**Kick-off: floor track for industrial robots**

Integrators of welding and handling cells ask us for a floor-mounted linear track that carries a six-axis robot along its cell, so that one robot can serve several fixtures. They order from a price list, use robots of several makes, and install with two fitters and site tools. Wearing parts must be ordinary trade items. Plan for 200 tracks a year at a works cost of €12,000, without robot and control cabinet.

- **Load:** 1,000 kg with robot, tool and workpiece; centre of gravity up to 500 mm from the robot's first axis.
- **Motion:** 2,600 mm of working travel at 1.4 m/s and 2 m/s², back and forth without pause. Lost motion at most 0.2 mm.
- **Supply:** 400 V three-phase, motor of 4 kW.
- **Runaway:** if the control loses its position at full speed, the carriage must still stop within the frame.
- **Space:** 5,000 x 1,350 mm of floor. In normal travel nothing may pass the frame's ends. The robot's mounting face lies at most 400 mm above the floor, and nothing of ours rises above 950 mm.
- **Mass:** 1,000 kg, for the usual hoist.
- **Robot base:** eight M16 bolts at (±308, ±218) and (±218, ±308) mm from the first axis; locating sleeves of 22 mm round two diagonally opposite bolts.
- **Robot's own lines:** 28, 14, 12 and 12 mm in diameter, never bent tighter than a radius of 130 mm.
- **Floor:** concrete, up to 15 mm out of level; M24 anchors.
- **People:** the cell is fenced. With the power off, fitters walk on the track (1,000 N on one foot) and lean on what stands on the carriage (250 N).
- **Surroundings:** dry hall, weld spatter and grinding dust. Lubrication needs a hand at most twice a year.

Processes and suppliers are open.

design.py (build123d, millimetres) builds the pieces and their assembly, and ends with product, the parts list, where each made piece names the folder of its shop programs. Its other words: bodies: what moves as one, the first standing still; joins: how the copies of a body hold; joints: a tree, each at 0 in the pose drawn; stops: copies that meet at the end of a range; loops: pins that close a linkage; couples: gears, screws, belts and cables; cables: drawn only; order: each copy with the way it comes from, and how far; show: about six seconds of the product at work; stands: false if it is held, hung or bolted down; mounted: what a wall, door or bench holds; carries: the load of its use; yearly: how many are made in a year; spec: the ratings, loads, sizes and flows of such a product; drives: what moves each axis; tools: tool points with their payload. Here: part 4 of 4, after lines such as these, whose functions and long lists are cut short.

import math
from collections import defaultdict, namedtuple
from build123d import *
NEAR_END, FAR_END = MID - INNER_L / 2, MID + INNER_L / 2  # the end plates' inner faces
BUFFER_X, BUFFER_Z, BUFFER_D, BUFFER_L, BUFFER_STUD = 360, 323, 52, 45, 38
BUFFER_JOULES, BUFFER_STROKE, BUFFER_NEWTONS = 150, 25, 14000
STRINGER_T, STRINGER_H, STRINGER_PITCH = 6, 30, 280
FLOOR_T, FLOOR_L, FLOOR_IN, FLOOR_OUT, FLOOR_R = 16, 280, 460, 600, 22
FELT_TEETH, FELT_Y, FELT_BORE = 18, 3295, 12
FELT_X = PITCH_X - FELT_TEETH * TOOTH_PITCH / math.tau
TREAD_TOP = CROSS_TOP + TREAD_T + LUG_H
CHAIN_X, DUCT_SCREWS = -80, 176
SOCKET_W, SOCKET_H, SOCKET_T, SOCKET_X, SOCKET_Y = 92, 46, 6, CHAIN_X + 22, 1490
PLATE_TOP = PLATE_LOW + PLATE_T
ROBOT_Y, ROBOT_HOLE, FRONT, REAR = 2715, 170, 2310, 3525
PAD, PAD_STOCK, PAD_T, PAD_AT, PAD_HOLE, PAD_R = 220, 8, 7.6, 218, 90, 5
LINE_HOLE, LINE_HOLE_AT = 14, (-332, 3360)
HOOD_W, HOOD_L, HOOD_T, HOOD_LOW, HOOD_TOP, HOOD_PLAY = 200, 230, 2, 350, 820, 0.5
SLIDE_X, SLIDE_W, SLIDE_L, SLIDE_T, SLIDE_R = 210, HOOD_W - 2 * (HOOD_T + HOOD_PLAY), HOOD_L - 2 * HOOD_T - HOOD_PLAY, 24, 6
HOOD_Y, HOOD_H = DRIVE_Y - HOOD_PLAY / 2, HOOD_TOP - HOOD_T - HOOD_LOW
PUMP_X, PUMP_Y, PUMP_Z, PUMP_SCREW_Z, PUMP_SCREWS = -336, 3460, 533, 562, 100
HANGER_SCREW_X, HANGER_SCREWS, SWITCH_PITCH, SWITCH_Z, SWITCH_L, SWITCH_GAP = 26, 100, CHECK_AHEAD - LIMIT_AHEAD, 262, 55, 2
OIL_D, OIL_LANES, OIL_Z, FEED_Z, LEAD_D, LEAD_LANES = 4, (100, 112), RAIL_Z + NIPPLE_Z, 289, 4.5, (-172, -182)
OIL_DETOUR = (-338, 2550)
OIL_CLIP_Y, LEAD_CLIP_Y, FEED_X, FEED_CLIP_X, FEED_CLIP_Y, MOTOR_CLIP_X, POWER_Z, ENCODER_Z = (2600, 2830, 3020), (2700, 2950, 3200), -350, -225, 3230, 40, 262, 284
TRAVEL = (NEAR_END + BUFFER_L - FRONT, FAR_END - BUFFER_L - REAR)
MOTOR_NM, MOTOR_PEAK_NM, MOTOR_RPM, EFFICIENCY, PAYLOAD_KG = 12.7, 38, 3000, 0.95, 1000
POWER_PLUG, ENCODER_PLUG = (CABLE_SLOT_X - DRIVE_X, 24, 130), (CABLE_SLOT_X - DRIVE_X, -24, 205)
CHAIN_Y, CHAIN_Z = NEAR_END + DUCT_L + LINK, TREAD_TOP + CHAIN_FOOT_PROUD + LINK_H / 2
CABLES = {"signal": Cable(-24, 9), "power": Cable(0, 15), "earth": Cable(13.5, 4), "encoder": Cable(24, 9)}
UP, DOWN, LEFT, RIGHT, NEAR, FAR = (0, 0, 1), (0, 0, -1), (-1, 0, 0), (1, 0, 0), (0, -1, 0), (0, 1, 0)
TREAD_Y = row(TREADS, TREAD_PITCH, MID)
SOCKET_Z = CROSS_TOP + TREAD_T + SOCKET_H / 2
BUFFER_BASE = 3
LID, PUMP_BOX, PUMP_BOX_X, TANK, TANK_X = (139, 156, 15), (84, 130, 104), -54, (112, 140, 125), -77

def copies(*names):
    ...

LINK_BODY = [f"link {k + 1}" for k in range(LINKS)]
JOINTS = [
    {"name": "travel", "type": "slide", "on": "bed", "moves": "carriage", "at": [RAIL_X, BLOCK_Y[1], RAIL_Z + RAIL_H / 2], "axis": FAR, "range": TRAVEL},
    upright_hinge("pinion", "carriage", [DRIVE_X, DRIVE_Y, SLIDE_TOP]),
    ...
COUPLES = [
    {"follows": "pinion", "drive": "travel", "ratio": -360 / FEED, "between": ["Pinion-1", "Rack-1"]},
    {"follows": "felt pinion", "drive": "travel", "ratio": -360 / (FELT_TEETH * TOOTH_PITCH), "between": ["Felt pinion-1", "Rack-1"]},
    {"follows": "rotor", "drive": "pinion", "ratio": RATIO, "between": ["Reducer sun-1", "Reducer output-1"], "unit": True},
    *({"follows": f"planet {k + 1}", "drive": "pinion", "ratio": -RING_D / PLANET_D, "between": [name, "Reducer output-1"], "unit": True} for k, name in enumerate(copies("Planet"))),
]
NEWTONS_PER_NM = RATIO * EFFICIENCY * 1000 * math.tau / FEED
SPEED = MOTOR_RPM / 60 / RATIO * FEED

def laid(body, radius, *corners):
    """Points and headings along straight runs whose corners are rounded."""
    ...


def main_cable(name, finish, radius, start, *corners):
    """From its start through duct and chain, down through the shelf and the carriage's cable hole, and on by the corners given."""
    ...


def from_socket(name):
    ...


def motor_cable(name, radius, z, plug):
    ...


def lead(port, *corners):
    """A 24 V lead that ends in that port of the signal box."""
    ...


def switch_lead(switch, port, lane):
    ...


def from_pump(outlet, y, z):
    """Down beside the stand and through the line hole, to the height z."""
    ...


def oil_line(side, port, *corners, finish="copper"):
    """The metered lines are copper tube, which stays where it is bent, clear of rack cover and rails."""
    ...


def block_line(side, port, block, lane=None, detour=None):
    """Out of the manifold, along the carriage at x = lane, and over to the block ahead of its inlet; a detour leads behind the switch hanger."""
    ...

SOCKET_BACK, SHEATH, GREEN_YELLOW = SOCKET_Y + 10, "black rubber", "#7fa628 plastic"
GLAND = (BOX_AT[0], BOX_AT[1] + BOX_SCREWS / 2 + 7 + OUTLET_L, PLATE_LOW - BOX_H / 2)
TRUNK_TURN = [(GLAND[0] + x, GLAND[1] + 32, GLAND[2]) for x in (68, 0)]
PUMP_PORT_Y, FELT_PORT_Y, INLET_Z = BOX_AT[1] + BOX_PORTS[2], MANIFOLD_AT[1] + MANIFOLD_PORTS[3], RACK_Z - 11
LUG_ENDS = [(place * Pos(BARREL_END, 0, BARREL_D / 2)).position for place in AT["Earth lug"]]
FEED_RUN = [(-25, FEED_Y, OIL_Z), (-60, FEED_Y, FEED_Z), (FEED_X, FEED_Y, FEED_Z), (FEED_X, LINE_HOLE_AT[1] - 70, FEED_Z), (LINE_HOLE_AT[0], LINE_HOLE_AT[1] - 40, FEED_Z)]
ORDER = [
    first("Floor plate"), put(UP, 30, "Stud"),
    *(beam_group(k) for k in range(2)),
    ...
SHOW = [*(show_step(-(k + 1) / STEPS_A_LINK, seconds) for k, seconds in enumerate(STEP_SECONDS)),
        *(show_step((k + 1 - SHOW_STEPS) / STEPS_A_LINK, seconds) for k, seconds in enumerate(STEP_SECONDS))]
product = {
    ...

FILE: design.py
    "joints": JOINTS,
    "loops": [{"between": [LINK_BODY[0], "bed"], "at": [CHAIN_X, CHAIN_Y, CHAIN_Z], "axis": RIGHT}],
    "couples": COUPLES,
    # With the rated load and the rotor, 1440 kg move: 1410 J at full speed. The drive ramps at 2 m/s2, passes the speed check switches at 0.6 m/s at most, and stops 50 short of the buffers.
    #   Wrong home or soft limit: the drive's safety unit finds more than 0.6 m/s at the check switch, 205 ahead of the buffers; 20 ms and the peak force stop the carriage in 202.
    #   Slower than that: the limit switch, 35 ahead, stops it; with no braking at all it brings 260 J, and the two buffers take 300.
    #   Supply or drive lost: the brake alone gives 2.8 m/s2, more than the ramp.
    # From stop to stop the chain's lower run lies on the tread, and its loop stays within the bed's length.
    "stops": [{"joint": "travel", "at": TRAVEL[0], "between": ["Robot plate-1", "Buffer-1"]},
              {"joint": "travel", "at": TRAVEL[1], "between": ["Robot plate-1", "Buffer-3"]}],
    "drives": [{"joint": "travel", "by": ["Motor stator-1", "Motor rotor-1"], "rated": round(MOTOR_NM * NEWTONS_PER_NM, -2),
                "peak": round(MOTOR_PEAK_NM * NEWTONS_PER_NM, -2), "speed": SPEED, "brake": True}],
    "tools": [{"on": "Robot plate-1", "at": [0, ROBOT_Y, PLATE_TOP + PAD_T], "payload_kg": PAYLOAD_KG}],
    "carries": [{"on": copies("Robot pad"), "newtons": 9.81 * PAYLOAD_KG}],
    # All supplies come from the cabinet, which holds a 16 A breaker, servo drive, PLC, 24 V supply and safety relay; its cables come through the duct to three sockets.
    #   400 V three-phase from the servo drive, 9 A rated, 27 A peak: motor, by the power cable (4 x 2.5 mm2, one of them its earth)
    #   24 V, 1 A from the drive's brake output: holding brake, by the screened pair (2 x 1 mm2) in the power cable
    #   5 V, 0.2 A from the drive's feedback port: absolute encoder and the winding's thermal protector, by the encoder cable
    #   24 V, fused at 1.5 A, from the cabinet's supply: signal box, by the trunk (12 x 0.25 mm2); from there by five leads to both speed check switches and
    #     both limit switches (two channels each, to the drive's safety unit) and the lubricator (PLC output, and an input for its level switch)
    #   Earth: from the power socket to the socket plate's first stud, and from its second through the chain to the carriage; the site's own wire goes to the bed's stud.
    #   The robot's motors, feedback, air and tool are fed from its own cabinet, by lines that come with it: past the socket plate, and through their lanes in the chain.
    #   The cell's stop buttons and gate open the safety relay: the drive brakes to a stop, then loses its torque, and the brake its 24 V.
    "cables": [
        motor_cable("power", 54, POWER_Z, POWER_PLUG),
        motor_cable("encoder", 30, ENCODER_Z, ENCODER_PLUG),
        main_cable("signal", SHEATH, 30, from_socket("signal"), *TRUNK_TURN, GLAND),
        {"d": CABLES["earth"].d, "finish": GREEN_YELLOW, "through": laid("bed", 12, (SOCKET_X - 7, SOCKET_BACK, SOCKET_Z + 6), (SOCKET_X - 11, SOCKET_BACK + 26, SOCKET_Z + 15),
                                                                         (LUG_ENDS[0].X - 8, SOCKET_BACK + 26, SOCKET_Z + 15), LUG_ENDS[0] + (0, 0, 17), LUG_ENDS[0])},
        main_cable("earth", GREEN_YELLOW, 15, laid("bed", 12, LUG_ENDS[1], LUG_ENDS[1] + (0, 0, 16), LUG_ENDS[1] + (0, 30, 16)), LUG_ENDS[3]),
        switch_lead(0, 0, LEAD_LANES[0]), switch_lead(1, 1, LEAD_LANES[1]), switch_lead(2, 4, None), switch_lead(3, 5, LEAD_LANES[0]),
        lead(2, *from_pump(1, LINE_HOLE_AT[1] + 3, 295), (-280, PUMP_PORT_Y, 295), (-230, PUMP_PORT_Y, 295), (-195, PUMP_PORT_Y, SWITCH_Z)),
        oil_line(-1, 2, *FEED_RUN, *from_pump(0, LINE_HOLE_AT[1] - 3, FEED_Z)[::-1], finish="#d9cfa0 plastic"),
        block_line(1, 0, 0, OIL_LANES[0]), block_line(1, 1, 1, OIL_LANES[1]), block_line(1, 2, 2),
        block_line(-1, 0, 0, -OIL_LANES[0], OIL_DETOUR), block_line(-1, 1, 1, -OIL_LANES[1]), block_line(-1, 3, 2),
        oil_line(1, 3, (OIL_LANES[0], FELT_PORT_Y, OIL_Z), (OIL_LANES[0], FELT_PORT_Y + 60, INLET_Z), (OIL_LANES[0], FELT_Y, INLET_Z), (FELT_X - 6, FELT_Y, INLET_Z)),
    ],
    "order": ORDER,
    "show": SHOW,
    "stands": False,  # anchored to the floor, inside the robot cell's fence
    "mounted": copies("Floor plate"),
    "spec": {"grams": 1_000_000, "size": [2 * FLOOR_OUT, None, HOOD_TOP], "volts": 400, "watts": 4000,
             "loads": [{"on": "Tread plate-1", "newtons": 1000, "way": DOWN, "at": [STRINGER_PITCH / 2, TREAD_Y[0], TREAD_TOP]},  # a fitter's step
                       {"on": "Buffer stud-1", "newtons": BUFFER_NEWTONS, "way": NEAR, "at": [BUFFER_X, NEAR_END + BUFFER_BASE, BUFFER_Z]},  # a buffer at the end of its stroke
                       {"on": "Hood lid-1", "newtons": 250, "way": FAR, "at": [SLIDE_X, HOOD_Y, HOOD_TOP]},
                       {"on": "Lubricator head-1", "newtons": 250, "way": RIGHT, "at": [PUMP_X + PUMP_BOX_X, PUMP_Y, PUMP_Z + PUMP_BOX[2]]}]},
}
